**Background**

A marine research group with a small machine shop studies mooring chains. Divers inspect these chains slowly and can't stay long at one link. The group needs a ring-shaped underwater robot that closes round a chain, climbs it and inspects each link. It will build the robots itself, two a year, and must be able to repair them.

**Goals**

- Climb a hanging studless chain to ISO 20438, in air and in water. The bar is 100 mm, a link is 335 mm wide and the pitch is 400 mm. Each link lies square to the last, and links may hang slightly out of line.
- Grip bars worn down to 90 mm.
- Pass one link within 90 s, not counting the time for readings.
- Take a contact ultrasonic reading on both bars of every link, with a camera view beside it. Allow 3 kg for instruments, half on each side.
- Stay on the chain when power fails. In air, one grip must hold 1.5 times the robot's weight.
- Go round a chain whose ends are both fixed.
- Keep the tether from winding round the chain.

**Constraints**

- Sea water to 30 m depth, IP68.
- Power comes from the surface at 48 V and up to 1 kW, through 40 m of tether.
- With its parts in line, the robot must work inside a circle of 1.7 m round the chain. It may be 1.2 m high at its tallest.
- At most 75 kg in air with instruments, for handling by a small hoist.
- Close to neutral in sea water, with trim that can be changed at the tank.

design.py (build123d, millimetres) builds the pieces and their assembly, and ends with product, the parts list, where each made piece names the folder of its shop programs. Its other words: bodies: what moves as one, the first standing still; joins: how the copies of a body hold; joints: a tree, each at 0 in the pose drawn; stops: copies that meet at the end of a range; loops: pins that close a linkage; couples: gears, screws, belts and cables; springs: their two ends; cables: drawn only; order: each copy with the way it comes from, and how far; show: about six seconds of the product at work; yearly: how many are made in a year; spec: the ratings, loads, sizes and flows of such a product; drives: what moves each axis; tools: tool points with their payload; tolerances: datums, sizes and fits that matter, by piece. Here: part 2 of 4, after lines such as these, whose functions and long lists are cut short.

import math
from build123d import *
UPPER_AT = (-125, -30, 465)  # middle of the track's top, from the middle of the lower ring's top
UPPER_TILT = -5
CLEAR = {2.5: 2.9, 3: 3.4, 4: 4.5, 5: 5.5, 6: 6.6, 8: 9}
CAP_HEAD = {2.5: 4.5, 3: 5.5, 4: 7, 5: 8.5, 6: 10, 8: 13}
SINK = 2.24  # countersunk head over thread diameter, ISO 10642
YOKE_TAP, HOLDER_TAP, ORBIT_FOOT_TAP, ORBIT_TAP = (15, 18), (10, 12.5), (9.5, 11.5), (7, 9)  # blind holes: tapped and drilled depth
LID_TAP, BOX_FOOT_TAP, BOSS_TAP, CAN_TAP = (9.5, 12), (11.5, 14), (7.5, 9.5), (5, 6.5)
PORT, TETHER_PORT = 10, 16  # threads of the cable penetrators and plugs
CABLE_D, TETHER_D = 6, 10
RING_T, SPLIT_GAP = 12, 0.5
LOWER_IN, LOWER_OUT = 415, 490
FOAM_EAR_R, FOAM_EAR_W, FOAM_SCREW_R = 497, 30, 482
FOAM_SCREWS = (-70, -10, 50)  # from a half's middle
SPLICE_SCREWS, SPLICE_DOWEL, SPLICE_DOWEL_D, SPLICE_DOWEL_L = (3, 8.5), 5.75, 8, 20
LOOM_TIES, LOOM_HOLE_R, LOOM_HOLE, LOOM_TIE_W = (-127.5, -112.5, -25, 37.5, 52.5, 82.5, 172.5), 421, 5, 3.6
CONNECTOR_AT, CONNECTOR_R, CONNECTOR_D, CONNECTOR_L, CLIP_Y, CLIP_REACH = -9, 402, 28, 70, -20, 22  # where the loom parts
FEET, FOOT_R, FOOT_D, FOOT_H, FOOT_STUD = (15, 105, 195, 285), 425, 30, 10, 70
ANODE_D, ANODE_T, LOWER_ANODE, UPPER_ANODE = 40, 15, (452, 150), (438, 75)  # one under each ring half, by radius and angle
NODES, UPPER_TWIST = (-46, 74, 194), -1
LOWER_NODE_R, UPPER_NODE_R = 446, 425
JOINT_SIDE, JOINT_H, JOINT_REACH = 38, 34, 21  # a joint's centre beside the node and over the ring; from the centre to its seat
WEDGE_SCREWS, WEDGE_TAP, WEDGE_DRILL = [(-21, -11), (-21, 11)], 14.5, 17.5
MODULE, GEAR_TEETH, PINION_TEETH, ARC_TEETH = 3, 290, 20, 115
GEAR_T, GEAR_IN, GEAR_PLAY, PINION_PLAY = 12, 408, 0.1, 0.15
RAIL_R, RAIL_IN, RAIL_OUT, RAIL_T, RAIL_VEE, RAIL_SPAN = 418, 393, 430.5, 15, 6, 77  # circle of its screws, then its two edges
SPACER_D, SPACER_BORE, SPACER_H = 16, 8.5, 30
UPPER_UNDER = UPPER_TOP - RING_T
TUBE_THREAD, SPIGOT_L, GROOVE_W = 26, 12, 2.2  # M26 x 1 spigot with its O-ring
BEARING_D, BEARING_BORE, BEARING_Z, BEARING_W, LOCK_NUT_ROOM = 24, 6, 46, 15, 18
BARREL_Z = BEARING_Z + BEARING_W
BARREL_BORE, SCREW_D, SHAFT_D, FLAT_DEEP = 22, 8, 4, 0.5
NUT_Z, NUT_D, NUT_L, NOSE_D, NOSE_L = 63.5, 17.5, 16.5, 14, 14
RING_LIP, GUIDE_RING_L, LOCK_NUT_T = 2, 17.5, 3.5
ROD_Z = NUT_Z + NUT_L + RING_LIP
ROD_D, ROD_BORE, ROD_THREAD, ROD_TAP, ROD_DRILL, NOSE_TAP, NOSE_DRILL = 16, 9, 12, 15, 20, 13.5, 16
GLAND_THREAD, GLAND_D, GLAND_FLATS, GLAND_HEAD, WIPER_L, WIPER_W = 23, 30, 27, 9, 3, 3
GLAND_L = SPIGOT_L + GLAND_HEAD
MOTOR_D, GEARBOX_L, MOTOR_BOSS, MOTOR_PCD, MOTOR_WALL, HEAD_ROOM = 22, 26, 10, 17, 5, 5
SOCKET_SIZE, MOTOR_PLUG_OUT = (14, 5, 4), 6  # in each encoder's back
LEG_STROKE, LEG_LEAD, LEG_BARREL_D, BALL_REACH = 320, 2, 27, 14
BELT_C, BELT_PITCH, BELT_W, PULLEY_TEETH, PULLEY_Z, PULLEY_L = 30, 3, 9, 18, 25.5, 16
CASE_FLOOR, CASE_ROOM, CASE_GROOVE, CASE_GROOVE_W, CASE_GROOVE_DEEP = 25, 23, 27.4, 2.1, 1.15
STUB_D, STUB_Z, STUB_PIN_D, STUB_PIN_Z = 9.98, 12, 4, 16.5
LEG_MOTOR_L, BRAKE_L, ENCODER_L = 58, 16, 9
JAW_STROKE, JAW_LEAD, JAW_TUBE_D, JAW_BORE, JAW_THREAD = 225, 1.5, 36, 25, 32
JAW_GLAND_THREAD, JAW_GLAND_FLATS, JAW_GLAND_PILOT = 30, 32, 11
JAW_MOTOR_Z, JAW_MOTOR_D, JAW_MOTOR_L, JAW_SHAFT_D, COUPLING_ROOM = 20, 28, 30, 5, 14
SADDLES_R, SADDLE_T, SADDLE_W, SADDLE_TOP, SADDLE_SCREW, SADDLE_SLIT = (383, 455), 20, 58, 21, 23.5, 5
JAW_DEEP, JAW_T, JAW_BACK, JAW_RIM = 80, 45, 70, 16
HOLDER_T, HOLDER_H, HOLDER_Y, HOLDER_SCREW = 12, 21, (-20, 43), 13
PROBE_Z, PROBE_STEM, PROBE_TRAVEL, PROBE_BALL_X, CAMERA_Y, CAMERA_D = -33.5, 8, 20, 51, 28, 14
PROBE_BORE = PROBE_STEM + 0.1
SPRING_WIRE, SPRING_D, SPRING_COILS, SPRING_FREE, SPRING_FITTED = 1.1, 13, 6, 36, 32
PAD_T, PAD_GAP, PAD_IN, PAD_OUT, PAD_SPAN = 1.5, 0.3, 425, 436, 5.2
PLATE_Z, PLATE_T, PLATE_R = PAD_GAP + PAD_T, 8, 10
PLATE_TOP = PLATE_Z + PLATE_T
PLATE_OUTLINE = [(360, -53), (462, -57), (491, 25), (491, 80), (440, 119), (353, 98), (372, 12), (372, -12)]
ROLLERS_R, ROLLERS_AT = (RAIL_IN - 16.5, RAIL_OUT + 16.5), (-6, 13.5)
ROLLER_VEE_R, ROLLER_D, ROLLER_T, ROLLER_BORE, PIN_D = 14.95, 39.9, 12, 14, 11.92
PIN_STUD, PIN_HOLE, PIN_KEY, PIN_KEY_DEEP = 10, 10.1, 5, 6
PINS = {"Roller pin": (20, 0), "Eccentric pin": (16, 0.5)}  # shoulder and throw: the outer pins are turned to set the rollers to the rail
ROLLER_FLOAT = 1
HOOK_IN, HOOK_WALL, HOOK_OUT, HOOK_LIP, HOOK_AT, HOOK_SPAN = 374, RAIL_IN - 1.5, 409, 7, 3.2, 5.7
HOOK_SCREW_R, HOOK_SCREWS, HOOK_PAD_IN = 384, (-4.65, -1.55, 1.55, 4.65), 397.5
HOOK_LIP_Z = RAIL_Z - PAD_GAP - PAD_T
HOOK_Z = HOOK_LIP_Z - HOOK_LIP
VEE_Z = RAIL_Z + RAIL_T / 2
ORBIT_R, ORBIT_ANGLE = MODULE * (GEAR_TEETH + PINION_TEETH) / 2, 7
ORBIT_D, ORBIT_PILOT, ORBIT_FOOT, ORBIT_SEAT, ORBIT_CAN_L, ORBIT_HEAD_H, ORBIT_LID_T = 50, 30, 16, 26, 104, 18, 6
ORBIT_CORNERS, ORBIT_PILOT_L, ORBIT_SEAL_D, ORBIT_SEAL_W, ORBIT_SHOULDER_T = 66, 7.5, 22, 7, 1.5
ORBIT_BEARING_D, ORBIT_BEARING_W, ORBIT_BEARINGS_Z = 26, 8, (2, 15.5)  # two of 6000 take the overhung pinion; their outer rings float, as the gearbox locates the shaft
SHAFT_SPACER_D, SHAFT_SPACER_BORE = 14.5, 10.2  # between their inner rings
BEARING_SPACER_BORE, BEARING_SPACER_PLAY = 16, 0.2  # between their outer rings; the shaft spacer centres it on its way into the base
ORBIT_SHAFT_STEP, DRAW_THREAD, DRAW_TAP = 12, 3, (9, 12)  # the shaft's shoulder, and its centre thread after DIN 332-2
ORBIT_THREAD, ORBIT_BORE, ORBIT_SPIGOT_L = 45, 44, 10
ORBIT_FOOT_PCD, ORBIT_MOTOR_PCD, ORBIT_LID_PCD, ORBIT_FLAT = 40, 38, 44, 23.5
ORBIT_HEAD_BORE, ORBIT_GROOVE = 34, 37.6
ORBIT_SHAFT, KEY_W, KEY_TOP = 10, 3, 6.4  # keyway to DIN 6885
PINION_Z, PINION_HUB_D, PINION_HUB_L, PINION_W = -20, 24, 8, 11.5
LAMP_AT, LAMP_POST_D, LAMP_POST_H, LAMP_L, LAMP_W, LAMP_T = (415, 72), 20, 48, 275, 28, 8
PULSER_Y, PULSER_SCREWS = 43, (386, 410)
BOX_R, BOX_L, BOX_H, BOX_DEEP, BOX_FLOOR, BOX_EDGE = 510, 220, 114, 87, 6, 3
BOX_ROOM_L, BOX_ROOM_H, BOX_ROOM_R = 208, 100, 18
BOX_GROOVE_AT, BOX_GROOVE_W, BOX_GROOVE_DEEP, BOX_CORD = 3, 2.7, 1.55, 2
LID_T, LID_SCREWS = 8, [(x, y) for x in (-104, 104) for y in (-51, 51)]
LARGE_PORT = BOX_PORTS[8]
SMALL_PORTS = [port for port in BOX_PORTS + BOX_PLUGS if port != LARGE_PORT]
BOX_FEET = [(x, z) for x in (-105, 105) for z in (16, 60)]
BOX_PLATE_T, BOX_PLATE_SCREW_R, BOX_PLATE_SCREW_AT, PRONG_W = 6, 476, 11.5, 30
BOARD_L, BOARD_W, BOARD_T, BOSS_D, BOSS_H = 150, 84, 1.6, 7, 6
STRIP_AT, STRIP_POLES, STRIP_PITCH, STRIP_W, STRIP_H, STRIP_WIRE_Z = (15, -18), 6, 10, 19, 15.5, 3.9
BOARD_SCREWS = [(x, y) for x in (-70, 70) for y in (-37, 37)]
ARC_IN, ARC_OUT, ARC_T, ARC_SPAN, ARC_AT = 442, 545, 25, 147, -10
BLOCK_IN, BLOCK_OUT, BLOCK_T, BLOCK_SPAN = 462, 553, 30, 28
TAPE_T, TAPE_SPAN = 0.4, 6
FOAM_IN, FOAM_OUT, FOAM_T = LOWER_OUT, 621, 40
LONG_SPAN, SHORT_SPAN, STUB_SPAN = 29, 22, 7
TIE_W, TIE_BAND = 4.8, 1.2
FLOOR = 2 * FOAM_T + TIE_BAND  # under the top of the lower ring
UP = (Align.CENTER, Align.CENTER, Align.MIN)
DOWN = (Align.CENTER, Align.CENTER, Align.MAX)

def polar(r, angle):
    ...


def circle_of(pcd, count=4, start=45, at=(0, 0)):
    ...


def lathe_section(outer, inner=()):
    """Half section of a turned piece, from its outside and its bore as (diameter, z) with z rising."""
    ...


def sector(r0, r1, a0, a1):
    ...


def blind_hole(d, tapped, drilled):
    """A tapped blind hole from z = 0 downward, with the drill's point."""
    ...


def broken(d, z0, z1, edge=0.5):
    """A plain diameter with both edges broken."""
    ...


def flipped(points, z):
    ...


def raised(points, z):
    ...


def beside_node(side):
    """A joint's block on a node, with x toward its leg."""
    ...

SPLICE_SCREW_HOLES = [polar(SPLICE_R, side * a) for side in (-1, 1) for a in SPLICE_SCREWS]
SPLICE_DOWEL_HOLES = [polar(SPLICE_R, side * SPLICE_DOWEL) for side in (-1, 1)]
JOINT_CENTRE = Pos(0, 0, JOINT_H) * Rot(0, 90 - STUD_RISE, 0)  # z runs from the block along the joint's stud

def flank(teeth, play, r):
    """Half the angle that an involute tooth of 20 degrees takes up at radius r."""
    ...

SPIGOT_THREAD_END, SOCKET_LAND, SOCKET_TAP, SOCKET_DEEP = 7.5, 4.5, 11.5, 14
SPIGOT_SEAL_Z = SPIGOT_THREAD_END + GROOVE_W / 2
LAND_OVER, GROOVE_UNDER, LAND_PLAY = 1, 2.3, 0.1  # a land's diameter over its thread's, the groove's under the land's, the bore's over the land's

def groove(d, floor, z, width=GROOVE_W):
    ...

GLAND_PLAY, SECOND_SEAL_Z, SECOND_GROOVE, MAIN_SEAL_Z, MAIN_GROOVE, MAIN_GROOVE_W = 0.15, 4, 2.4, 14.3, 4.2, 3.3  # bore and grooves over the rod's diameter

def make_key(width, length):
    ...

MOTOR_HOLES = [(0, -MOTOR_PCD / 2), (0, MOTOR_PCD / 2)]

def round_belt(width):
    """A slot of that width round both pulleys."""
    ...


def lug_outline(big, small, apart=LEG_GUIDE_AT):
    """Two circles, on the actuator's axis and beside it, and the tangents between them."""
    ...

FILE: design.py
def make_probe_holder():
    under = -JAW_T / 2
    with BuildPart() as holder:
        with Locations((0, HOLDER_Y[0], under)):
            Box(HOLDER_T, HOLDER_Y[1] - HOLDER_Y[0], HOLDER_H, align=(Align.MIN, Align.MIN, Align.MAX))
        with Locations(Pos(0, 0, PROBE_Z) * Rot(0, 90, 0)):
            Hole(PROBE_BORE / 2)
        with Locations(Pos(0, CAMERA_Y, PROBE_Z) * Rot(0, 90, 0)):
            Hole(CAMERA_D / 2)
        with Locations(*[(HOLDER_T / 2, side * HOLDER_SCREW, under) for side in (-1, 1)]):
            Hole(CLEAR[4] / 2)
        with Locations(Pos(HOLDER_T / 2, CAMERA_Y, PROBE_Z) * Rot(-90, 0, 0)):
            Cylinder(4 / 2, HOLDER_H, align=UP, mode=Mode.SUBTRACT)
    return holder.part


def make_probe_spring():
    with BuildPart() as spring:
        Cylinder(SPRING_D / 2, SPRING_FITTED, align=UP)
        Hole(SPRING_D / 2 - SPRING_WIRE)
    return spring.part


# ================================================================ carriages
ORBIT_XY = polar(ORBIT_R, ORBIT_ANGLE)
ROLLER_HOLES = [[polar(r, a) for a in ROLLERS_AT] for r in ROLLERS_R]  # inner, outer
PLATE_TAPPED_M6 = [LAMP_AT] + [polar(HOOK_SCREW_R, HOOK_AT + a) for a in HOOK_SCREWS]
PLATE_SADDLE_HOLES = [(r, side * SADDLE_SCREW) for r in SADDLES_R for side in (-1, 1)]
PLATE_SUNK_HOLES = circle_of(ORBIT_FOOT_PCD, at=ORBIT_XY) + [(x, PULSER_Y) for x in PULSER_SCREWS]


def plate_outline():
    with BuildSketch() as outline:
        Polygon(*PLATE_OUTLINE, align=None)
        fillet(outline.vertices(), PLATE_R)
    return outline.sketch


def make_carriage_plate():
    with BuildPart() as plate:
        extrude(plate_outline(), PLATE_T, dir=(0, 0, 1))
        with Locations(ORBIT_XY):
            Hole(ORBIT_PILOT / 2)
        with Locations(*sum(ROLLER_HOLES, [])):
            Hole(PIN_HOLE / 2)
        with Locations(*PLATE_SADDLE_HOLES):
            Hole(5 / 2)
        with Locations(*PLATE_TAPPED_M6):
            Hole(6 / 2)
        with Locations(*[Pos(*p) * Rot(180, 0, 0) for p in PLATE_SUNK_HOLES]):
            CounterSinkHole(CLEAR[4] / 2, SINK * 2, counter_sink_angle=90)
    return plate.part


HOOK_HOLES = [polar(HOOK_SCREW_R, a) for a in HOOK_SCREWS]


def hook_outline(out):
    return sector(HOOK_IN, out, -HOOK_SPAN, HOOK_SPAN)


def make_hook():
    with BuildPart() as hook:
        with BuildSketch(Plane.XY.offset(HOOK_Z)):
            add(hook_outline(HOOK_OUT))
        extrude(amount=HOOK_LIP)
        with BuildSketch(Plane.XY.offset(HOOK_LIP_Z)):
            add(hook_outline(HOOK_WALL))
        extrude(amount=PLATE_Z - HOOK_LIP_Z)
        with Locations(*HOOK_HOLES):
            Hole(CLEAR[6] / 2)
    return hook.part


def pad_outline():
    return sector(PAD_IN, PAD_OUT, -PAD_SPAN, PAD_SPAN)


def make_slide_pad():
    with BuildPart() as pad:
        extrude(pad_outline(), PAD_T, dir=(0, 0, 1))
    return pad.part


VEE_FLAT, VEE_EDGE = 0.9, ROLLER_D / 2 - ROLLER_VEE_R
ROLLER = (
    [(ROLLER_D, -ROLLER_T / 2), (ROLLER_D, -VEE_EDGE), (2 * (ROLLER_VEE_R + VEE_FLAT), -VEE_FLAT), (2 * (ROLLER_VEE_R + VEE_FLAT), VEE_FLAT), (ROLLER_D, VEE_EDGE), (ROLLER_D, ROLLER_T / 2)],
    [(ROLLER_BORE + 1, -ROLLER_T / 2), (ROLLER_BORE, 0.5 - ROLLER_T / 2), (ROLLER_BORE, ROLLER_T / 2)],
)
WASHER_D, WASHER_T, CIRCLIP_GROOVE, CIRCLIP_T = 24, 1, 11.5, 1  # groove to DIN 471
JOURNAL_L = ROLLER_T + WASHER_T + ROLLER_FLOAT + 0.2
JOURNAL_TOP = VEE_Z - PLATE_Z + JOURNAL_L / 2  # a pin's stations count from the plate's underside
CIRCLIP_TOP = JOURNAL_TOP - JOURNAL_L
PIN_END, PIN_TOP = CIRCLIP_TOP - 2.8, PLATE_T + 13
JOURNAL = [(PIN_D - 0.6, PIN_END), (PIN_D, PIN_END + 0.3), *groove(PIN_D, CIRCLIP_GROOVE, CIRCLIP_TOP - (CIRCLIP_T + 0.1) / 2, CIRCLIP_T + 0.1), (PIN_D, JOURNAL_TOP)]


def pin_stud(shoulder):
    return [(shoulder, JOURNAL_TOP), (shoulder, -0.3), (shoulder - 0.6, 0), (PIN_STUD, 0), (PIN_STUD, PIN_TOP - 0.9), (PIN_STUD - 1.8, PIN_TOP)]


def make_roller():
    with BuildPart() as roller:
        revolve(lathe_section(*ROLLER), Axis.Z)
    return roller.part


def roller_pin(shoulder, throw):
    with BuildPart() as pin:
        revolve(lathe_section(pin_stud(shoulder)), Axis.Z)
        revolve(Pos(throw, 0) * lathe_section(JOURNAL), Axis((throw, 0, 0), (0, 0, 1)))
        with Locations((0, 0, PIN_TOP)):
            Hole(PIN_KEY / 2, PIN_KEY_DEEP + 2)
        extrude(hexagon(PIN_KEY, PIN_TOP), -PIN_KEY_DEEP, mode=Mode.SUBTRACT)  # a key holds the pin from above while its nut is tightened
    return pin.part


def make_roller_pin():
    return roller_pin(*PINS["Roller pin"])


def make_eccentric_pin():
    return roller_pin(*PINS["Eccentric pin"])


ORBIT_LAND = ORBIT_THREAD + LAND_OVER
ORBIT_GROOVE_D = ORBIT_LAND - GROOVE_UNDER
ORBIT_SPIGOT = [(ORBIT_D, 0), (ORBIT_LAND, 0), (ORBIT_LAND, 2.3), (ORBIT_GROOVE_D, 2.3), (ORBIT_GROOVE_D, 2.3 + GROOVE_W), (ORBIT_THREAD, 2.3 + GROOVE_W),
                (ORBIT_THREAD, ORBIT_SPIGOT_L - 0.6), (ORBIT_THREAD - 1.2, ORBIT_SPIGOT_L)]
ORBIT_SOCKET = [(ORBIT_LAND + 1.1, 0), (ORBIT_LAND + 0.1, 0.5), (ORBIT_LAND + 0.1, SOCKET_LAND), (ORBIT_THREAD, SOCKET_LAND), (ORBIT_THREAD, SOCKET_TAP), (ORBIT_BORE, SOCKET_TAP)]
ORBIT_CORD_Z, ORBIT_SHOULDER = 2.3 + GROOVE_W / 2, 19
ORBIT_BASE = (
    [(ORBIT_PILOT - 1.05, -ORBIT_PILOT_L), (ORBIT_PILOT - 0.05, 0.5 - ORBIT_PILOT_L), (ORBIT_PILOT - 0.05, 0), (ORBIT_CORNERS, 0), (ORBIT_CORNERS, ORBIT_FOOT)] + raised(ORBIT_SPIGOT[1:], ORBIT_FOOT),
    [(ORBIT_SEAL_D + 1, -ORBIT_PILOT_L), (ORBIT_SEAL_D, 0.5 - ORBIT_PILOT_L), (ORBIT_SEAL_D, 0), (ORBIT_SHOULDER, 0), (ORBIT_SHOULDER, ORBIT_SHOULDER_T),
     (ORBIT_BEARING_D, ORBIT_SHOULDER_T), (ORBIT_BEARING_D, ORBIT_SEAT - 0.5), (ORBIT_BEARING_D + 1, ORBIT_SEAT)],
)
SHAFT_SPACER_Z = ORBIT_BEARINGS_Z[0] + ORBIT_BEARING_W
SHAFT_SPACER_L = ORBIT_BEARINGS_Z[1] - SHAFT_SPACER_Z
SHAFT_SPACER = broken(SHAFT_SPACER_D, 0, SHAFT_SPACER_L, 0.3), [(SHAFT_SPACER_BORE, 0), (SHAFT_SPACER_BORE, SHAFT_SPACER_L)]
BEARING_SPACER_L = SHAFT_SPACER_L - BEARING_SPACER_PLAY
BEARING_SPACER = broken(ORBIT_BEARING_D - BEARING_SPACER_PLAY, 0, BEARING_SPACER_L), [(BEARING_SPACER_BORE, 0), (BEARING_SPACER_BORE, BEARING_SPACER_L)]
ORBIT_CAN = broken(ORBIT_D, 0, ORBIT_CAN_L, 0.3), ORBIT_SOCKET + flipped(ORBIT_SOCKET, ORBIT_CAN_L)
ORBIT_HEAD = flipped(ORBIT_SPIGOT, 0) + [(ORBIT_D, ORBIT_HEAD_H)], [(ORBIT_HEAD_BORE, -ORBIT_SPIGOT_L), (ORBIT_HEAD_BORE, ORBIT_HEAD_H)]
ORBIT_LID = [(ORBIT_D, 0), (ORBIT_D, ORBIT_LID_T - 0.8), (ORBIT_D - 1.6, ORBIT_LID_T)]
HEAD_PORTS = [Rot(0, 0, a) * Pos(ORBIT_FLAT, 0, ORBIT_HEAD_H / 2) * Rot(0, 90, 0) for a in (0, -90)]


def make_orbit_base():
    with BuildPart() as base:
        revolve(lathe_section(*ORBIT_BASE), Axis.Z)
        Box(ORBIT_D, ORBIT_D, 3 * ORBIT_SEAT, mode=Mode.INTERSECT)  # square foot
        with Locations(*[Pos(*p) * Rot(180, 0, 0) for p in circle_of(ORBIT_FOOT_PCD)]):
            add(blind_hole(4, *ORBIT_FOOT_TAP), mode=Mode.SUBTRACT)
        with Locations(*[(*p, ORBIT_SEAT) for p in circle_of(ORBIT_MOTOR_PCD, start=0)]):
            add(blind_hole(3, *ORBIT_TAP), mode=Mode.SUBTRACT)
    return base.part


def make_bearing_spacer():
    with BuildPart() as spacer:
        revolve(lathe_section(*BEARING_SPACER), Axis.Z)
    return spacer.part


def make_shaft_spacer():
    with BuildPart() as spacer:
        revolve(lathe_section(*SHAFT_SPACER), Axis.Z)
    return spacer.part


def make_orbit_can():
    with BuildPart() as can:
        revolve(lathe_section(*ORBIT_CAN), Axis.Z)
    return can.part


def make_orbit_head():
    with BuildPart() as head:
        revolve(lathe_section(*ORBIT_HEAD), Axis.Z)
        with Locations(*HEAD_PORTS):  # seats of the penetrators
            Box(ORBIT_HEAD_H, ORBIT_D, 10, align=UP, mode=Mode.SUBTRACT)
            Hole(PORT / 2, 10)
        with BuildSketch(Plane.XY.offset(ORBIT_HEAD_H)):  # O-ring groove
            Circle((ORBIT_GROOVE + CASE_GROOVE_W) / 2)
            Circle((ORBIT_GROOVE - CASE_GROOVE_W) / 2, mode=Mode.SUBTRACT)
        extrude(amount=-CASE_GROOVE_DEEP, mode=Mode.SUBTRACT)
        with Locations(*[(*p, ORBIT_HEAD_H) for p in circle_of(ORBIT_LID_PCD)]):
            add(blind_hole(3, *ORBIT_TAP), mode=Mode.SUBTRACT)
    return head.part


def make_orbit_lid():
    with BuildPart() as lid:
        revolve(lathe_section(ORBIT_LID), Axis.Z)
        with Locations(*circle_of(ORBIT_LID_PCD)):
            Hole(CLEAR[3] / 2)
    return lid.part


PINION_ROOT, PINION_TIP = MODULE * (PINION_TEETH / 2 - 1.25), MODULE * (PINION_TEETH / 2 + 1)
PINION_L = PINION_HUB_L + PINION_W


def make_pinion():
    base = MODULE * PINION_TEETH / 2 * math.cos(math.radians(20))
    side = lambda way: [polar(r, way * flank(PINION_TEETH, PINION_PLAY, r)) for r in (PINION_ROOT - 1, base, (3 * base + 2 * PINION_TIP) / 5, PINION_TIP)]
    with BuildSketch() as tooth:
        with BuildLine():
            for way in (-1, 1):
                Line(*side(way)[:2])
                ThreePointArc(*side(way)[1:])
            Line(side(-1)[0], side(1)[0])
            Line(side(-1)[-1], side(1)[-1])
        make_face()
    with BuildPart() as pinion:
        Cylinder(PINION_HUB_D / 2, PINION_HUB_L, align=UP)
        with BuildSketch(Plane.XY.offset(PINION_HUB_L)):
            Circle(PINION_ROOT)
            with PolarLocations(0, PINION_TEETH):
                add(tooth.sketch)
        extrude(amount=PINION_W)
        Hole(ORBIT_SHAFT / 2)
        Box(KEY_TOP, KEY_W, PINION_L, align=(Align.MIN, Align.CENTER, Align.MIN), mode=Mode.SUBTRACT)
        with Locations(Pos(0, 0, PINION_HUB_L / 2) * Rot(0, 90, 0)):  # the set screw bears on the key
            Cylinder(4 / 2, PINION_HUB_D, align=UP, mode=Mode.SUBTRACT)
    return pinion.part


LAMP_POST = broken(LAMP_POST_D, 0, LAMP_POST_H), [(CLEAR[6], 0), (CLEAR[6], LAMP_POST_H)]


def make_lamp_post():
    with BuildPart() as post:
        revolve(lathe_section(*LAMP_POST), Axis.Z)
    return post.part


# ================================================================ boxes
def box_room(out=0):
    with BuildSketch() as room:
        RectangleRounded(BOX_ROOM_L + 2 * out, BOX_ROOM_H + 2 * out, BOX_ROOM_R + out)
    return room.sketch


def box_outline():
    with BuildSketch() as outline:
        RectangleRounded(BOX_L, BOX_H, BOX_EDGE)
    return outline.sketch


def make_box():
    with BuildPart() as box:
        extrude(box_outline(), BOX_DEEP)
        with BuildSketch(Plane.XY.offset(BOX_DEEP)):
            add(box_room())
        extrude(amount=BOX_FLOOR - BOX_DEEP, mode=Mode.SUBTRACT)
        with BuildSketch(Plane.XY.offset(BOX_DEEP)):  # O-ring groove
            add(box_room(BOX_GROOVE_AT + BOX_GROOVE_W / 2))
            add(box_room(BOX_GROOVE_AT - BOX_GROOVE_W / 2), mode=Mode.SUBTRACT)
        extrude(amount=-BOX_GROOVE_DEEP, mode=Mode.SUBTRACT)
        with Locations(*[(*p, BOX_DEEP) for p in LID_SCREWS]):
            add(blind_hole(4, *LID_TAP), mode=Mode.SUBTRACT)
        for ports, d in ((SMALL_PORTS, PORT), ([LARGE_PORT], TETHER_PORT)):
            with Locations(*[Pos(x, BOX_H / 2, z) * Rot(-90, 0, 0) for x, z in ports]):
                Hole(d / 2, 12)
        with Locations(*[Pos(x, -BOX_H / 2, z) * Rot(90, 0, 0) for x, z in BOX_FEET]):
            add(blind_hole(5, *BOX_FOOT_TAP), mode=Mode.SUBTRACT)
    return box.part


def make_box_lid():
    with BuildPart() as lid:
        extrude(box_outline(), LID_T)
        with Locations(*BOARD_SCREWS):  # the board stands on these bosses
            Cylinder(BOSS_D / 2, BOSS_H, align=DOWN)
        with Locations(*[Pos(*p, -BOSS_H) * Rot(180, 0, 0) for p in BOARD_SCREWS]):
            add(blind_hole(3, *BOSS_TAP), mode=Mode.SUBTRACT)
        with Locations(*[(*p, LID_T) for p in LID_SCREWS]):
            CounterSinkHole(CLEAR[4] / 2, SINK * 2, counter_sink_angle=90)
    return lid.part


BOX_PLATE_RING_HOLES = [polar(BOX_PLATE_SCREW_R, side * BOX_PLATE_SCREW_AT) for side in (-1, 1)]
BOX_PLATE_BOX_HOLES = [(BOX_R + z, x) for x, z in BOX_FEET]


def box_plate_outline():
    start, side = BOX_PLATE_RING_HOLES[1][0] - 40, BOX_L / 2 + 4
    with BuildSketch() as outline:
        with Locations((start, 0)):
            Rectangle(BOX_R + BOX_DEEP - 10 - start, 2 * side, align=(Align.MIN, Align.CENTER))
            Rectangle(BOX_R + 40 - start, 2 * (side - PRONG_W), align=(Align.MIN, Align.CENTER), mode=Mode.SUBTRACT)
        fillet(outline.vertices(), 6)
    return outline.sketch


def make_box_plate():
    with BuildPart() as plate:
        extrude(box_plate_outline(), BOX_PLATE_T, dir=(0, 0, 1))
        with Locations(*BOX_PLATE_RING_HOLES):
            Hole(CLEAR[6] / 2)
        with Locations(*BOX_PLATE_BOX_HOLES):
            Hole(CLEAR[5] / 2)
    return plate.part


def make_drive_board():
    with BuildPart() as board:
        with BuildSketch():
            Rectangle(BOARD_L, BOARD_W)
        extrude(amount=BOARD_T)
        with Locations(*BOARD_SCREWS):
            Hole(3.2 / 2)
    return board.part


# ================================================================ foam
FOAM_ARC_HOLES = [polar(FOAM_SCREW_R, a - ARC_AT) for a in FOAM_SCREWS]


def foam_arc_outline():
    return sector(ARC_IN, ARC_OUT, -ARC_SPAN / 2, ARC_SPAN / 2)


def make_foam_arc():
    with BuildPart() as arc:
        extrude(foam_arc_outline(), ARC_T, dir=(0, 0, 1))
        with Locations(*[(*p, ARC_T) for p in FOAM_ARC_HOLES]):
            CounterSinkHole(CLEAR[6] / 2, SINK * 3, counter_sink_angle=90)
    return arc.part


def foam_block_outline():
    with BuildSketch() as outline:
        add(sector(BLOCK_IN, BLOCK_OUT, -BLOCK_SPAN / 2, BLOCK_SPAN / 2))
        with Locations((FOAM_EAR_R + 2, 0)):  # room for the ring's ear
            RectangleRounded(70, FOAM_EAR_W + 4, 9, align=(Align.MAX, Align.CENTER), mode=Mode.SUBTRACT)
    return outline.sketch


def make_upper_foam_block():
    with BuildPart() as block:
        extrude(foam_block_outline(), BLOCK_T, dir=(0, 0, 1))
    return block.part


def lower_foam_outline(span):
    return sector(FOAM_IN, FOAM_OUT, -span / 2, span / 2)


def make_long_foam_block():
    with BuildPart() as block:
        extrude(lower_foam_outline(LONG_SPAN), FOAM_T, dir=(0, 0, 1))
    return block.part


def make_short_foam_block():
    with BuildPart() as block:
        extrude(lower_foam_outline(SHORT_SPAN), FOAM_T, dir=(0, 0, 1))
    return block.part


def make_trim_foam_block():
    with BuildPart() as block:
        extrude(lower_foam_outline(STUB_SPAN), FOAM_T, dir=(0, 0, 1))
    return block.part


# ================================================================ bought pieces
def hexagon(flats, z=0):
    with BuildSketch(Plane.XY.offset(z)) as shape:
        RegularPolygon(flats / 2, 6, major_radius=False)
    return shape.sketch


def shank(d, length):
    tip = min(0.12 * d, 0.6)
    return [(d - 2 * tip, -length), (d, tip - length)]


KEY_SIZE = {2.5: 2, 3: 2.5, 4: 3, 5: 4, 6: 5, 8: 6}


def make_cap_screw(d, length):
    head = CAP_HEAD[d]
    with BuildPart() as screw:
        revolve(lathe_section(shank(d, length) + [(d, 0), (head, 0), (head, 0.9 * d), (head - 0.18 * d, d)]), Axis.Z)
        extrude(hexagon(KEY_SIZE[d], d), -0.55 * d, mode=Mode.SUBTRACT)
    return screw.part


def make_sunk_screw(d, length):
    with BuildPart() as screw:
        revolve(lathe_section(shank(d, length) + [(d, (1 - SINK) * d / 2), (SINK * d, 0)]), Axis.Z)
        extrude(hexagon(KEY_SIZE[max(d - 1, 2.5)]), -0.44 * d, mode=Mode.SUBTRACT)
    return screw.part


def make_set_screw(d, length):
    with BuildPart() as screw:
        revolve(lathe_section(shank(d, length) + [(d, 0)]), Axis.Z)
        extrude(hexagon(d / 2), -0.39 * length, mode=Mode.SUBTRACT)
    return screw.part


def make_dowel(d, length):
    with BuildPart() as pin:
        revolve(lathe_section(broken(d, 0, length, d / 10), [(0.6 * d, 0), (0.6 * d, length)]), Axis.Z)
        Box(0.12 * d, d, length, align=(Align.CENTER, Align.MAX, Align.MIN), mode=Mode.SUBTRACT)
    return pin.part


def make_splice_dowel():
    with BuildPart() as pin:
        revolve(lathe_section(broken(SPLICE_DOWEL_D, 0, SPLICE_DOWEL_L, 0.8)), Axis.Z)
    return pin.part


def make_circlip():
    inner, lug, gap = CIRCLIP_GROOVE / 2, 3.3, 3.3
    with BuildPart() as ring:
        with BuildSketch():
            with Locations((0, 0.4)):
                Circle(inner + 1.4)
            with Locations((0, -0.6 * inner)):
                Rectangle(gap + 2 * lug, inner + lug, align=(Align.CENTER, Align.MAX))
            Circle(inner + lug, mode=Mode.INTERSECT)
            Circle(inner, mode=Mode.SUBTRACT)
            Rectangle(gap, inner + 2 * lug, align=(Align.CENTER, Align.MAX), mode=Mode.SUBTRACT)
            with Locations(*[(side * (gap + lug) / 2, -6.5) for side in (-1, 1)]):
                Circle(1.7 / 2, mode=Mode.SUBTRACT)
        extrude(amount=CIRCLIP_T)
    return ring.part


def make_stop_nut(d, flats, low, high):
    with BuildPart() as nut:
        extrude(hexagon(flats), low)
        revolve(lathe_section([(0.94 * flats, low), (0.8 * flats, high)]), Axis.Z)
        Hole(d / 2)
    return nut.part


def make_m8_nut(height):
    with BuildPart() as nut:
        extrude(hexagon(13), height)
        Hole(8 / 2)
    return nut.part


def make_o_ring(bore, cord):
    with BuildPart() as ring:
        Torus((bore + cord) / 2, cord / 2)
    return ring.part


def make_wiper(rod):
    """Its lip stands out of the gland, and scrapes the rod as it runs in."""
    seat = rod + 2 * WIPER_W
    with BuildPart() as wiper:
        revolve(lathe_section([(seat - 0.5, 0), (seat + 0.1, 0.4), (seat + 0.1, WIPER_L), (rod + 2.4, WIPER_L), (rod + 0.8, WIPER_L + 0.8)], [(rod + 1.6, 0), (rod + 1.6, 1.5), (rod, WIPER_L + 0.8)]), Axis.Z)
    return wiper.part


def make_laid_o_ring(path, cord):
    """An O-ring as it lies in a groove that isn't round."""
    line = path.face().outer_wire()
    with BuildPart() as ring:
        with BuildSketch(Plane(line @ 0, z_dir=line % 0)):
            Circle(cord / 2)
        sweep(path=line)
    return ring.part


def make_sleeve(bore, d, length):
    with BuildPart() as sleeve:
        Cylinder(d / 2, length, align=UP)
        Hole(bore / 2)
    return sleeve.part


def make_eye_bolt():
    with BuildPart() as bolt:
        revolve(lathe_section(shank(8, RAIL_T + SPACER_H + 10) + [(8, 0), (20, 0), (20, 2.7), (4.5, 6)]), Axis.Z)
        with Locations(Pos(0, 0, 18) * Rot(0, 90, 0)):
            Torus(14, 4)
    return bolt.part


def make_foot():
    with BuildPart() as foot:
        revolve(lathe_section([(FOOT_D, 0), (FOOT_D, 4), (14, FOOT_H)] + flipped(shank(8, FOOT_STUD) + [(8, 0)], FOOT_H)), Axis.Z)
    return foot.part


PENETRATOR_H, GRIP_H = 14, 75

def make_penetrator(port=PORT, cable=CABLE_D):
    with BuildPart() as part:
        revolve(lathe_section(shank(port, 8) + [(port, 0), (port + 2, 0), (port + 2, PENETRATOR_H - 2), (port - 1, PENETRATOR_H)]), Axis.Z)
        extrude(hexagon(port + 4), 5)
        Hole((cable + 0.2) / 2)
    return part.part


def make_port_plug(height=7, port=PORT):
    with BuildPart() as plug:
        revolve(lathe_section(shank(port, 8) + [(port, 0), (port + 6, 0), (port + 6, height - 4), (port + 3, height - 1.5), (port - 2, height)]), Axis.Z)
        extrude(hexagon(port / 2, height), -3.5, mode=Mode.SUBTRACT)
    return plug.part


def make_tether_grip():
    """The tether's braid is wedged in its body; a rubber cone limits the bend."""
    with BuildPart() as grip:
        revolve(lathe_section(shank(TETHER_PORT, RING_T) + [(TETHER_PORT, 0), (20, 0), (20, 30), (13, GRIP_H)]), Axis.Z)
        extrude(hexagon(22), 8)
        Hole((TETHER_D + 0.2) / 2)
    return grip.part


CONNECTOR_NOSE = (22, 14)


def connector_shell():
    return [(CONNECTOR_D, 0), (CONNECTOR_D, CONNECTOR_L - 25), (CONNECTOR_D - 5, CONNECTOR_L)]


def make_loom_socket():
    d, deep = CONNECTOR_NOSE
    with BuildPart() as half:
        revolve(lathe_section(connector_shell(), [(d, 0), (d, deep + 2), (0, deep + 2)]), Axis.Z)
    return half.part


def make_loom_plug():
    with BuildPart() as half:
        revolve(lathe_section(shank(*CONNECTOR_NOSE) + [(CONNECTOR_NOSE[0], 0)] + connector_shell()), Axis.Z)
    return half.part


CROSS_W, TRUNNION_D, HUB_D, FORK_Z = 12, 6, 22, 11


def fork():
    """A fork of the universal joint: its hub lies toward +z, its eyes along x."""
    with BuildPart() as part:
        with BuildSketch(Plane.YZ):
            SlotCenterPoint((0, FORK_Z / 2), (0, 0), 10)
            Circle(TRUNNION_D / 2, mode=Mode.SUBTRACT)
        extrude(amount=HUB_D, both=True)
        Cylinder(HUB_D / 2, 4 * FORK_Z, mode=Mode.INTERSECT)
        Box(CROSS_W + 0.2, HUB_D, 4 * FORK_Z, mode=Mode.SUBTRACT)
        with Locations((0, 0, FORK_Z)):
            Cylinder(HUB_D / 2, JOINT_REACH - FORK_Z, align=UP)
    return part.part


def make_stud_fork():
    with BuildPart() as part:
        add(fork())
        revolve(lathe_section(flipped(shank(10, 10) + [(10, 0)], JOINT_REACH)), Axis.Z)
    return part.part


def make_bored_fork():
    with BuildPart() as part:
        add(fork())
        with Locations((0, 0, JOINT_REACH)):
            Hole(10 / 2, JOINT_REACH - FORK_Z)
        with Locations(Pos(0, 0, STUB_PIN_Z) * Rot(90, 0, 0)):
            Hole(STUB_PIN_D / 2)
    return part.part


def make_joint_cross():
    with BuildPart() as cross:
        Box(CROSS_W, CROSS_W, 8)
        with Locations(Rot(90, 0, 0), Rot(0, 90, 0)):
            Cylinder((TRUNNION_D - 0.06) / 2, HUB_D - 1)
    return cross.part


BALL_D, BOOT_NECK = 16, 20.8


def make_ball_socket():
    with BuildPart() as part:
        revolve(lathe_section(raised(shank(ROD_THREAD, 16) + [(ROD_THREAD, 0)], -BALL_REACH) + [(HUB_D, -BALL_REACH), (HUB_D, 1), (HUB_D - 4, 3.5)]), Axis.Z)
        Sphere(BALL_D / 2 + 0.03, mode=Mode.SUBTRACT)
    return part.part


def make_ball_stud():
    with BuildPart() as part:
        Sphere(BALL_D / 2)
        revolve(lathe_section([(7.5, 0), (7.5, JOINT_REACH - 5)] + flipped(shank(10, 10) + [(10, 5)], JOINT_REACH)), Axis.Z)
        extrude(hexagon(14, JOINT_REACH), -5)
    return part.part


def make_boot():
    """Its neck is stretched over the hub; its skirt stands free over the joint."""
    outer = [(39, -10), (41, -7.5), (39, -5), (41, -2.5), (39, 0), (40, 3), (36, 7), (32, 9.5), (26, 11), (26, 14)]
    with BuildPart() as boot:
        revolve(lathe_section(outer, [(36, -10), (36, 2), (30, 8), (BOOT_NECK, 10.5), (BOOT_NECK, 14)]), Axis.Z)
    return boot.part


MOTOR_TAP = 6.5


def make_gearbox(d, shaft):
    with BuildPart() as box:
        Cylinder(d / 2, GEARBOX_L, align=DOWN)
        Cylinder(MOTOR_BOSS / 2 - 0.01, 2, align=UP)
        with Locations((0, 0, 2)):
            Hole(shaft / 2 + 0.03, 12)
        with Locations(*MOTOR_HOLES):
            Hole(2.5 / 2, MOTOR_TAP)
    return box.part


def make_motor_section(start, length, d=MOTOR_D):
    """Motor, brake or encoder: one of the drums that follow a gearbox."""
    with BuildPart() as drum:
        revolve(lathe_section(broken(d, -start - length, -start, 0.4)), Axis.Z)
    return drum.part


def plug_outline(tight=0):
    """One corner is cut, so that it goes in one way only."""
    with BuildSketch() as outline:
        Rectangle(SOCKET_SIZE[0] + tight, SOCKET_SIZE[1] + tight)
        chamfer(outline.vertices().group_by(Axis.X)[0].sort_by(Axis.Y)[0], 1.5)
    return outline.sketch


def make_encoder(start, length, d=MOTOR_D):
    with BuildPart() as encoder:
        add(make_motor_section(start, length, d))
        with BuildSketch(Plane.XY.offset(-start - length)):
            add(plug_outline())
        extrude(amount=SOCKET_SIZE[2], mode=Mode.SUBTRACT)
    return encoder.part


def make_motor_plug():
    with BuildPart() as plug:
        with BuildSketch(Plane.XY.offset(-MOTOR_PLUG_OUT)):
            add(plug_outline(0.06))
        extrude(amount=MOTOR_PLUG_OUT + SOCKET_SIZE[2])
    return plug.part


def make_motor_shaft(d, length):
    with BuildPart() as shaft:
        revolve(lathe_section(broken(d, -9.9, length, 0.3)), Axis.Z)
        with Locations((0, d / 2 - FLAT_DEEP, MOTOR_WALL)):
            Box(d, d, length, align=(Align.CENTER, Align.MIN, Align.MIN), mode=Mode.SUBTRACT)
    return shaft.part


SHOULDER_Z = PULLEY_Z + PULLEY_L


def make_lead_screw(d, start, stroke):
    with BuildPart() as screw:
        end = NUT_Z + NUT_L + stroke + 4
        revolve(lathe_section([(d, start), (d, SHOULDER_Z), (BEARING_BORE, SHOULDER_Z), (BEARING_BORE, BARREL_Z), (10, BARREL_Z), (10, BARREL_Z + 2),
                               (SCREW_D, BARREL_Z + 2), (SCREW_D, end - 0.5), (SCREW_D - 1, end)]), Axis.Z)
        with Locations((0, d / 2 - FLAT_DEEP, SHOULDER_Z)):
            Box(d, d, SHOULDER_Z, align=(Align.CENTER, Align.MIN, Align.MAX), mode=Mode.SUBTRACT)
    return screw.part


def make_lead_nut():
    with BuildPart() as nut:
        revolve(lathe_section([(NUT_D, 0), (NUT_D, NUT_L), (NOSE_D, NUT_L), (NOSE_D, NUT_L + NOSE_L - 0.5), (NOSE_D - 1, NUT_L + NOSE_L)]), Axis.Z)
        Hole(SCREW_D / 2 + 0.05)
    return nut.part


def flatted_bore(d):
    with BuildSketch() as bore:
        Circle(d / 2)
        with Locations((0, d / 2 - FLAT_DEEP)):
            Rectangle(d, d, align=(Align.CENTER, Align.MIN), mode=Mode.SUBTRACT)
    return bore.sketch


PULLEY_R, PULLEY_HUB_L, BELT_LAND, BELT_BACK = PULLEY_TEETH * BELT_PITCH / (2 * math.pi), 5, 0.38, 0.8
COUPLING_Z, COUPLING_SCREW_Z = JAW_MOTOR_Z + MOTOR_WALL + 1, SHOULDER_Z - 4


def make_pulley():
    with BuildPart() as pulley:
        revolve(lathe_section([(14, 0), (14, PULLEY_HUB_L), (20.5, PULLEY_HUB_L), (20.5, PULLEY_HUB_L + 0.7), (12, PULLEY_HUB_L + 0.7),
                               (12, PULLEY_L - 0.7), (20.5, PULLEY_L - 0.7), (20.5, PULLEY_L)]), Axis.Z)
        with BuildSketch(Plane.XY.offset(PULLEY_HUB_L + 0.7)):
            Circle(PULLEY_R - BELT_LAND)
            with PolarLocations(PULLEY_R - BELT_LAND, PULLEY_TEETH, start_angle=90):
                Rectangle(2.56, 2, mode=Mode.SUBTRACT)
        extrude(amount=PULLEY_L - PULLEY_HUB_L - 1.4)
        extrude(flatted_bore(SHAFT_D), PULLEY_L, dir=(0, 0, 1), mode=Mode.SUBTRACT)
        with Locations(Pos(0, 0, PULLEY_HUB_L / 2) * Rot(-90, 0, 0)):
            Cylinder(3 / 2, 10, align=UP, mode=Mode.SUBTRACT)
    return pulley.part


def make_belt():
    teeth = [Pos(x, side * (PULLEY_R - BELT_LAND)) * Rot(0, 0, 90) for x in range(BELT_PITCH, BELT_C, BELT_PITCH) for side in (-1, 1)]
    teeth += [Pos(x, 0) * Rot(0, 0, start + 360 * k / PULLEY_TEETH) * Pos(PULLEY_R - BELT_LAND, 0) for x, start in ((0, 90), (BELT_C, -90)) for k in range(PULLEY_TEETH // 2 + 1)]
    with BuildPart() as belt:
        with BuildSketch():
            add(round_belt(2 * (PULLEY_R + BELT_BACK)))
            add(round_belt(2 * (PULLEY_R - BELT_LAND)), mode=Mode.SUBTRACT)
            with Locations(*teeth):
                Polygon((0.2, -0.9), (0.2, 0.9), (-1.15, 0.5), (-1.15, -0.5), align=None)
        extrude(amount=BELT_W / 2, both=True)
    return belt.part


def make_coupling():
    with BuildPart() as coupling:
        Cylinder(6, SHOULDER_Z - COUPLING_Z, align=UP)
        extrude(flatted_bore(JAW_SHAFT_D), PULLEY_L, dir=(0, 0, 1), mode=Mode.SUBTRACT)
        with Locations(Pos(0, 0, COUPLING_SCREW_Z - COUPLING_Z) * Rot(-90, 0, 0)):
            Cylinder(3 / 2, 10, align=UP, mode=Mode.SUBTRACT)
    return coupling.part


def make_lock_nut():
    with BuildPart() as nut:
        extrude(hexagon(10), LOCK_NUT_T)
        Hole(BEARING_BORE / 2)
    return nut.part


ORBIT_GEARBOX_D, ORBIT_GEARBOX_L, ORBIT_MOTOR_L, ORBIT_BRAKE_L, ORBIT_ENCODER_L, ORBIT_FLANGE_T = 32, 46, 34, 11, 6, 4
ORBIT_SHAFT_L = PLATE_TOP + ORBIT_SEAT - PINION_Z
KEY_L = 16


def make_orbit_gearbox():
    with BuildPart() as box:
        boss, pilot = ORBIT_SEAT - ORBIT_BEARINGS_Z[1] - ORBIT_BEARING_W - 0.2, ORBIT_BEARING_D - 0.02
        revolve(lathe_section([(ORBIT_GEARBOX_D, -ORBIT_GEARBOX_L), (ORBIT_GEARBOX_D, -ORBIT_FLANGE_T), (43.4, -ORBIT_FLANGE_T), (43.4, 0), (pilot, 0), (pilot, boss)],
                              [(0, -10), (ORBIT_SHAFT_STEP + 0.06, -10), (ORBIT_SHAFT_STEP + 0.06, boss - 1), (ORBIT_SHOULDER, boss - 1), (ORBIT_SHOULDER, boss)]), Axis.Z)
        with Locations(*circle_of(ORBIT_MOTOR_PCD, start=0)):
            Hole(CLEAR[3] / 2, ORBIT_FLANGE_T)
    return box.part


KEY_SEAT, KEY_Z = ORBIT_SHAFT / 2 - 1.8, KEY_L / 2 + 0.5


def make_orbit_shaft():
    with BuildPart() as shaft:
        step, end = PLATE_TOP + ORBIT_BEARINGS_Z[1] + ORBIT_BEARING_W - PINION_Z, ORBIT_SHAFT_L + 9.9
        revolve(lathe_section([(ORBIT_SHAFT - 1, 0), (ORBIT_SHAFT, 0.5), (ORBIT_SHAFT, step), (ORBIT_SHAFT_STEP, step), (ORBIT_SHAFT_STEP, end)]), Axis.Z)
        with Locations(Rot(180, 0, 0)):
            add(blind_hole(DRAW_THREAD, *DRAW_TAP), mode=Mode.SUBTRACT)
        with Locations((KEY_SEAT, 0, KEY_Z)):
            add(make_key(KEY_W, KEY_L), mode=Mode.SUBTRACT)
            Box(KEY_W, KEY_W, KEY_L, align=(Align.MIN, Align.CENTER, Align.MAX), mode=Mode.SUBTRACT)  # the keyseat runs out at the end
    return shaft.part


def make_shaft_seal():
    """Its open side, at z = 7, faces the water, which presses the lip on and the back against its shoulder."""
    with BuildPart() as seal:
        with BuildSketch(Plane.XZ):
            Polygon((10.6, 0), (11.1, 0.7), (11.1, 6.3), (10.6, 7), (9.4, 7), (9.3, 2), (7.1, 2), (7.5, 5.8), (6.6, 6.6), (5, 5), (6.4, 2), (5, 0.7), (5, 0.3), (6.5, 0), align=None)
        revolve(axis=Axis.Z)
    return seal.part


def make_lamp():
    with BuildPart() as lamp:
        with BuildSketch():
            with Locations((-LAMP_W / 2, 0)):
                RectangleRounded(LAMP_L + LAMP_W / 2, LAMP_W, 3, align=(Align.MIN, Align.CENTER))
        extrude(amount=LAMP_T)
        with Locations((0, 0, LAMP_T)):
            CounterBoreHole(CLEAR[6] / 2, 5.5, 4)
    return lamp.part


PULSER_D, PULSER_L = 24, 54


def make_pulser():
    with BuildPart() as pod:
        with Locations(Pos(0, 0, PULSER_D / 2 + 3) * Rot(0, 90, 0)):
            Cylinder(PULSER_D / 2, PULSER_L)
        chamfer(pod.edges().filter_by(GeomType.CIRCLE), 1.5)
        Box(40, 16, 10, align=UP)
        with Locations(*[(side * (PULSER_SCREWS[1] - PULSER_SCREWS[0]) / 2, 0) for side in (-1, 1)]):
            Cylinder(4 / 2, 10, align=UP, mode=Mode.SUBTRACT)
    return pod.part


PROBE_COLLAR = HOLDER_T + SPRING_FITTED


def make_probe_stem():
    with BuildPart() as stem:
        revolve(lathe_section([(PROBE_STEM, -6), (PROBE_STEM, HOLDER_T + PROBE_TRAVEL), (9.8, HOLDER_T + PROBE_TRAVEL), (9.8, PROBE_COLLAR), (14, PROBE_COLLAR),
                               (14, PROBE_COLLAR + 1.5), (4, PROBE_COLLAR + 1.5), (4, PROBE_BALL_X)]), Axis.Z)
        with Locations((0, 0, PROBE_BALL_X)):
            Sphere(4)
    return stem.part


def make_probe_head():
    with BuildPart() as head:
        revolve(lathe_section([(11, -2), (18, 1), (18, 5.5), (17, 6)]), Axis.Z)
        Sphere(4.03, mode=Mode.SUBTRACT)
    return head.part


def make_camera():
    with BuildPart() as camera:
        revolve(lathe_section(broken(CAMERA_D, -6, 30), [(0, 29), (10, 29), (10, 30)]), Axis.Z)
    return camera.part


def make_module(size):
    with BuildPart() as unit:
        Box(*size, align=UP)
    return unit.part


def make_terminal_strip():
    with BuildPart() as strip:
        Box(STRIP_POLES * STRIP_PITCH - 3, 5.6, 2.5, align=UP)
        with GridLocations(STRIP_PITCH, 1, STRIP_POLES, 1):
            Box(STRIP_PITCH - 1, STRIP_W, 7.4, align=UP)
            with Locations((0, -4.8), (0, 4.8)):
                Cylinder(3.45, STRIP_H, align=UP)
            with Locations(Pos(0, 0, STRIP_WIRE_Z) * Rot(90, 0, 0)):
                Cylinder(3.5 / 2, STRIP_W, mode=Mode.SUBTRACT)
    return strip.part


CLIP_W, CLIP_LEGS, CLIP_Z = 12, 1.8, CONNECTOR_D / 2 + 2.3


def make_p_clip():
    """Band and rubber liner as one, closed round a connector that lies along y"""
    with BuildPart() as clip:
        with BuildSketch(Plane.XZ):
            Rectangle(CLIP_REACH + 6, CLIP_LEGS, align=Align.MIN)
            with Locations((0, CLIP_Z)):
                Circle(CLIP_Z)
                Circle(CONNECTOR_D / 2, mode=Mode.SUBTRACT)
        extrude(amount=CLIP_W / 2, both=True)
        with Locations((CLIP_REACH, 0)):
            Hole(5.3 / 2)
    return clip.part


def make_tape(layers):
    """Cloth tape from the arc's top, down the outside, and back under that many foam blocks."""
    t, low = TAPE_T, -layers * BLOCK_T
    out = [(ARC_OUT + t, t), (BLOCK_OUT + t, t), (BLOCK_OUT + t, low - t)] if layers else [(ARC_OUT + t, -t)]
    back = [(BLOCK_OUT, low), (BLOCK_OUT, 0), (ARC_OUT, 0)] if layers else [(ARC_OUT, 0)]
    with BuildPart() as tape:
        with BuildSketch(Plane.XZ.rotated((0, 0, -TAPE_SPAN / 2))):
            Polygon((ARC_IN + 3, ARC_T), (ARC_IN + 3, ARC_T + t), (ARC_OUT + t, ARC_T + t), *out, (BLOCK_IN + 3, low - t), (BLOCK_IN + 3, low), *back, (ARC_OUT, ARC_T), align=None)
        revolve(axis=Axis.Z, revolution_arc=TAPE_SPAN)
    return tape.part


def make_foam_tie(drawn_in=0):
    """A cable tie round a foam stack and the lower ring."""
    top = [(FOAM_IN - drawn_in, FOAM_T), (FOAM_OUT - drawn_in, FOAM_T)] + [(FOAM_OUT, 0)] * (drawn_in > 0)
    with BuildPart() as tie:
        with BuildSketch(Plane.XZ):
            line = Polygon((LOWER_IN - 0.02, 0), (LOWER_IN - 0.02, -RING_T), (FOAM_IN, -2 * FOAM_T), (FOAM_OUT, -2 * FOAM_T), *top[::-1], align=None, mode=Mode.PRIVATE)
            offset(line, TIE_BAND, kind=Kind.INTERSECTION, mode=Mode.ADD)
            add(line, mode=Mode.SUBTRACT)
        extrude(amount=TIE_W / 2, both=True)
    return tie.part


LANE_R, LANE_Z, LANE_STEP = 409, 4, CABLE_D + 0.4


def make_loom_tie():
    """A cable tie through the lower ring and round the bundle at its inner edge."""
    hole, inner, top = LOOM_HOLE_R - 1.5, LANE_R - 2.5 * LANE_STEP, LANE_Z + 1.5 * LANE_STEP
    with BuildPart() as tie:
        with BuildSketch(Plane.XZ):
            line = Polygon((hole, -RING_T), (hole, 0), (LANE_R + LANE_STEP / 2, top), (inner, top), (inner, 0), (LOWER_IN - 0.1, -RING_T), align=None, mode=Mode.PRIVATE)
            offset(line, TIE_BAND, kind=Kind.INTERSECTION, mode=Mode.ADD)
            add(line, mode=Mode.SUBTRACT)
        extrude(amount=LOOM_TIE_W / 2, both=True)
    return tie.part


CABLE_ON_TUBE = (JAW_TUBE_D + CABLE_D) / 2 + 0.2


def make_tube_tie():
    """A cable tie round a jaw actuator and the cable that lies along it."""
    with BuildPart() as tie:
        with BuildSketch():
            add(lug_outline(JAW_TUBE_D + 2 * TIE_BAND, CABLE_D + 0.4 + 2 * TIE_BAND, CABLE_ON_TUBE))
            with Locations((-JAW_TUBE_D / 2, 0)):
                Rectangle(5, 6, align=(Align.MAX, Align.CENTER))
            add(lug_outline(JAW_TUBE_D, CABLE_D + 0.4, CABLE_ON_TUBE), mode=Mode.SUBTRACT)
        extrude(amount=TIE_W / 2, both=True)
    return tie.part


# ================================================================ where each copy stands, what it moves with, and when it goes in
PLACES, BODIES = {}, {"lower ring": []}
JOINS, JOINTS, LOOPS, COUPLES, DRIVES, STOPS, SPRINGS, TOOLS, CABLES = ([] for _ in range(9))
HERE, OVER = Location(), Rot(180, 0, 0)
PX, PY, PZ, NX, NY, NZ = (1, 0, 0), (0, 1, 0), (0, 0, 1), (-1, 0, 0), (0, -1, 0), (0, 0, -1)


def frame(origin, x, z):
    return Plane(origin, x_dir=x, z_dir=z).location


def at_height(z, points, turn=HERE):
    return [Pos(x, y, z) * turn for x, y in points]


class Bench:
    """A sub-assembly: a frame to place copies in, the body that they belong to, and the steps in which they go together."""

    def __init__(self, where, body, steps=None):
        self.where, self.body, self.steps = where, body, [] if steps is None else steps

    def at(self, place=HERE, body=None):
        return Bench(self.where * place, body or self.body, self.steps)

    def aside(self, place=HERE, body=None):
        return Bench(self.where * place, body or self.body)

    def point(self, *p):
        return [round(v, 4) for v in (self.where * Pos(*p)).position]

    def way(self, *v):
        return [round(c, 7) for c in (self.where * Pos(*Vector(*v).normalized())).position - self.where.position]

    def path(self, *moves):
        return [[round(c * Vector(*move).length, 3) for c in self.way(*move)] for move in moves]

    def place(self, piece, place=HERE, body=None):
        PLACES.setdefault(piece, []).append(self.where * place)
        copy = f"{piece}-{len(PLACES[piece])}"
        BODIES.setdefault(body or self.body, []).append(copy)
        return copy

    def put(self, copies, way=None, travel=0, **how):
        self.steps.append({"put": list(copies), **({"from": self.way(*way), "travel": travel} if way else {}), **how})

    def fit(self, piece, places=HERE, way=None, travel=0, body=None, **how):
        copies = [self.place(piece, place, body) for place in (places if isinstance(places, list) else [places])]
        self.put(copies, way, travel, **how)
        return copies if isinstance(places, list) else copies[0]

    def take(self, name, group, way=None, travel=0, **how):
        self.steps.append({"group": name, "steps": group.steps})
        self.put(["@" + name], way, travel, **how)

    def joint(self, name, kind, moves, at=(0, 0, 0), axis=PZ, **more):
        JOINTS.append({"name": name, "type": kind, "on": self.body, "moves": moves, "at": self.point(*at), "axis": self.way(*axis), **more})

    def via(self, at, way):
        return [self.body, self.point(*at), self.way(*way)]

    def round(self, r, angle, z, along=0, out=0, up=0):
        """A cable's way point, by radius and angle."""
        return self.at(Rot(0, 0, angle)).via((r, 0, z), (out, along, up))


def join(a, b, how):
    JOINS.append([a, b, how])


def fit_tube(bench, name, piece, place, travel, ring="Spigot O-ring"):
    """A barrel or can, with the O-ring on its spigot."""
    tube = bench.aside(place)
    copy = tube.fit(piece)
    tube.fit(ring, Pos(0, 0, SPIGOT_SEAL_Z), NZ, SPIGOT_L)
    bench.at(place).take(name, tube, PZ, travel)
    return copy


def spindle(bench, name, screw, nut, out):
    """Screw and nut, with the thrust bearing locked on the screw."""
    group = bench.aside(body=f"{name} screw")
    unit = [group.place(screw), group.place(nut, Pos(0, 0, NUT_Z + out), f"{name} rod")]
    group.put(unit)
    group.put([group.place("Thrust bearing inner ring", Pos(0, 0, BEARING_Z)), group.place("Thrust bearing outer ring", Pos(0, 0, BEARING_Z), bench.body)], NZ, 40)
    group.fit("Lock nut, thread lock", Pos(0, 0, BEARING_Z - LOCK_NUT_T), NZ, 25)
    return group, unit


def plugged_rod(bench, name, kind, length, plug_deep, out):
    """It screws onto the nut's nose. The threads of rods, barrels, glands and guide rods go together with thread lock."""
    group = bench.aside(Pos(0, 0, ROD_Z + out), f"{name} rod")
    rod = group.fit(f"{kind} rod")
    join(group.fit(f"{kind} rod plug", Pos(0, 0, length - plug_deep), PZ, plug_deep + 2), rod, "glue")
    return group


GLAND_SEALS = {"Leg": ("Gland O-ring", "Second rod O-ring", "Rod O-ring"), "Jaw": ("Jaw tube O-ring", "Second jaw rod O-ring", "Jaw rod O-ring")}


def fit_gland(bench, name, kind, z, travel):
    (outer, second, main), group = GLAND_SEALS[kind], bench.aside(Pos(0, 0, z))
    body = group.fit(f"{kind} gland")
    group.fit(outer, Pos(0, 0, SPIGOT_SEAL_Z), NZ, SPIGOT_L + JAW_GLAND_PILOT)
    group.fit(second, Pos(0, 0, SECOND_SEAL_Z), PZ, GLAND_L)
    group.fit(main, Pos(0, 0, MAIN_SEAL_Z), PZ, 12)
    join(group.fit(f"{kind} wiper", Pos(0, 0, GLAND_L - WIPER_L), PZ, 6), body, "press")
    bench.take(f"{name} gland", group, PZ, travel)


def plug_motor(motor, stack, encoder):
    join(motor.fit("Motor plug", Pos(0, 0, -stack), NZ, 8), encoder, "press")


LEG_STACK, JAW_STACK = GEARBOX_L + LEG_MOTOR_L + BRAKE_L + ENCODER_L, GEARBOX_L + JAW_MOTOR_L + ENCODER_L
ORBIT_STACK = ORBIT_GEARBOX_L + ORBIT_MOTOR_L + ORBIT_BRAKE_L + ORBIT_ENCODER_L


def add_slide(bench, name, unit, lead, stroke, gland_z, out):
    bench.joint(name, "slide", f"{name} rod", (0, 0, gland_z + GLAND_L / 2), range=[round(-out, 3), round(stroke - out, 3)])
    bench.joint(f"{name} screw", "hinge", f"{name} screw", (0, 0, BEARING_Z + BEARING_W / 2))
    COUPLES.append({"follows": f"{name} screw", "drive": name, "ratio": -360 / lead, "between": unit, "unit": True})


LOWER = Pos(0, 0, FLOOR)
UPPER = LOWER * Pos(*UPPER_AT) * Rot(0, UPPER_TILT, 0)
lower = Bench(LOWER, "lower ring")
upper = Bench(UPPER, "upper ring", lower.steps)


def lower_block(angle, side):
    return Rot(0, 0, angle) * Pos(LOWER_NODE_R, 0) * beside_node(side)


def upper_block(angle, side):
    return Rot(0, 0, angle + 60 * side + UPPER_TWIST) * Pos(UPPER_NODE_R, 0, UPPER_UNDER) * OVER * beside_node(side)


def leg_span(angle, side, top=UPPER):
    return (top * upper_block(angle, side) * JOINT_CENTRE).position - (LOWER * lower_block(angle, side) * JOINT_CENTRE).position


LEGS = [(angle, side) for angle in NODES for side in (-1, 1)]


def fit_splice(bench):
    plate = bench.fit("Splice plate", HERE, PZ, 20)
    for dowel in bench.fit("Splice dowel", at_height(RING_T - SPLICE_DOWEL_L, SPLICE_DOWEL_HOLES), PZ, 25):
        join(dowel, plate, "press")
    bench.fit("Splice screw", at_height(RING_T, SPLICE_SCREW_HOLES), PZ, 25)


def fit_anode(bench):
    """Its screw, in a bare thread, connects it to the frame."""
    bench.fit("Anode", HERE, PZ, 10)
    bench.fit("Anode screw", Pos(0, 0, ANODE_T), PZ, 30)


def screw_block(bench):
    bench.fit("Node screw", at_height(-RING_T, WEDGE_SCREWS, OVER), NZ, 30)
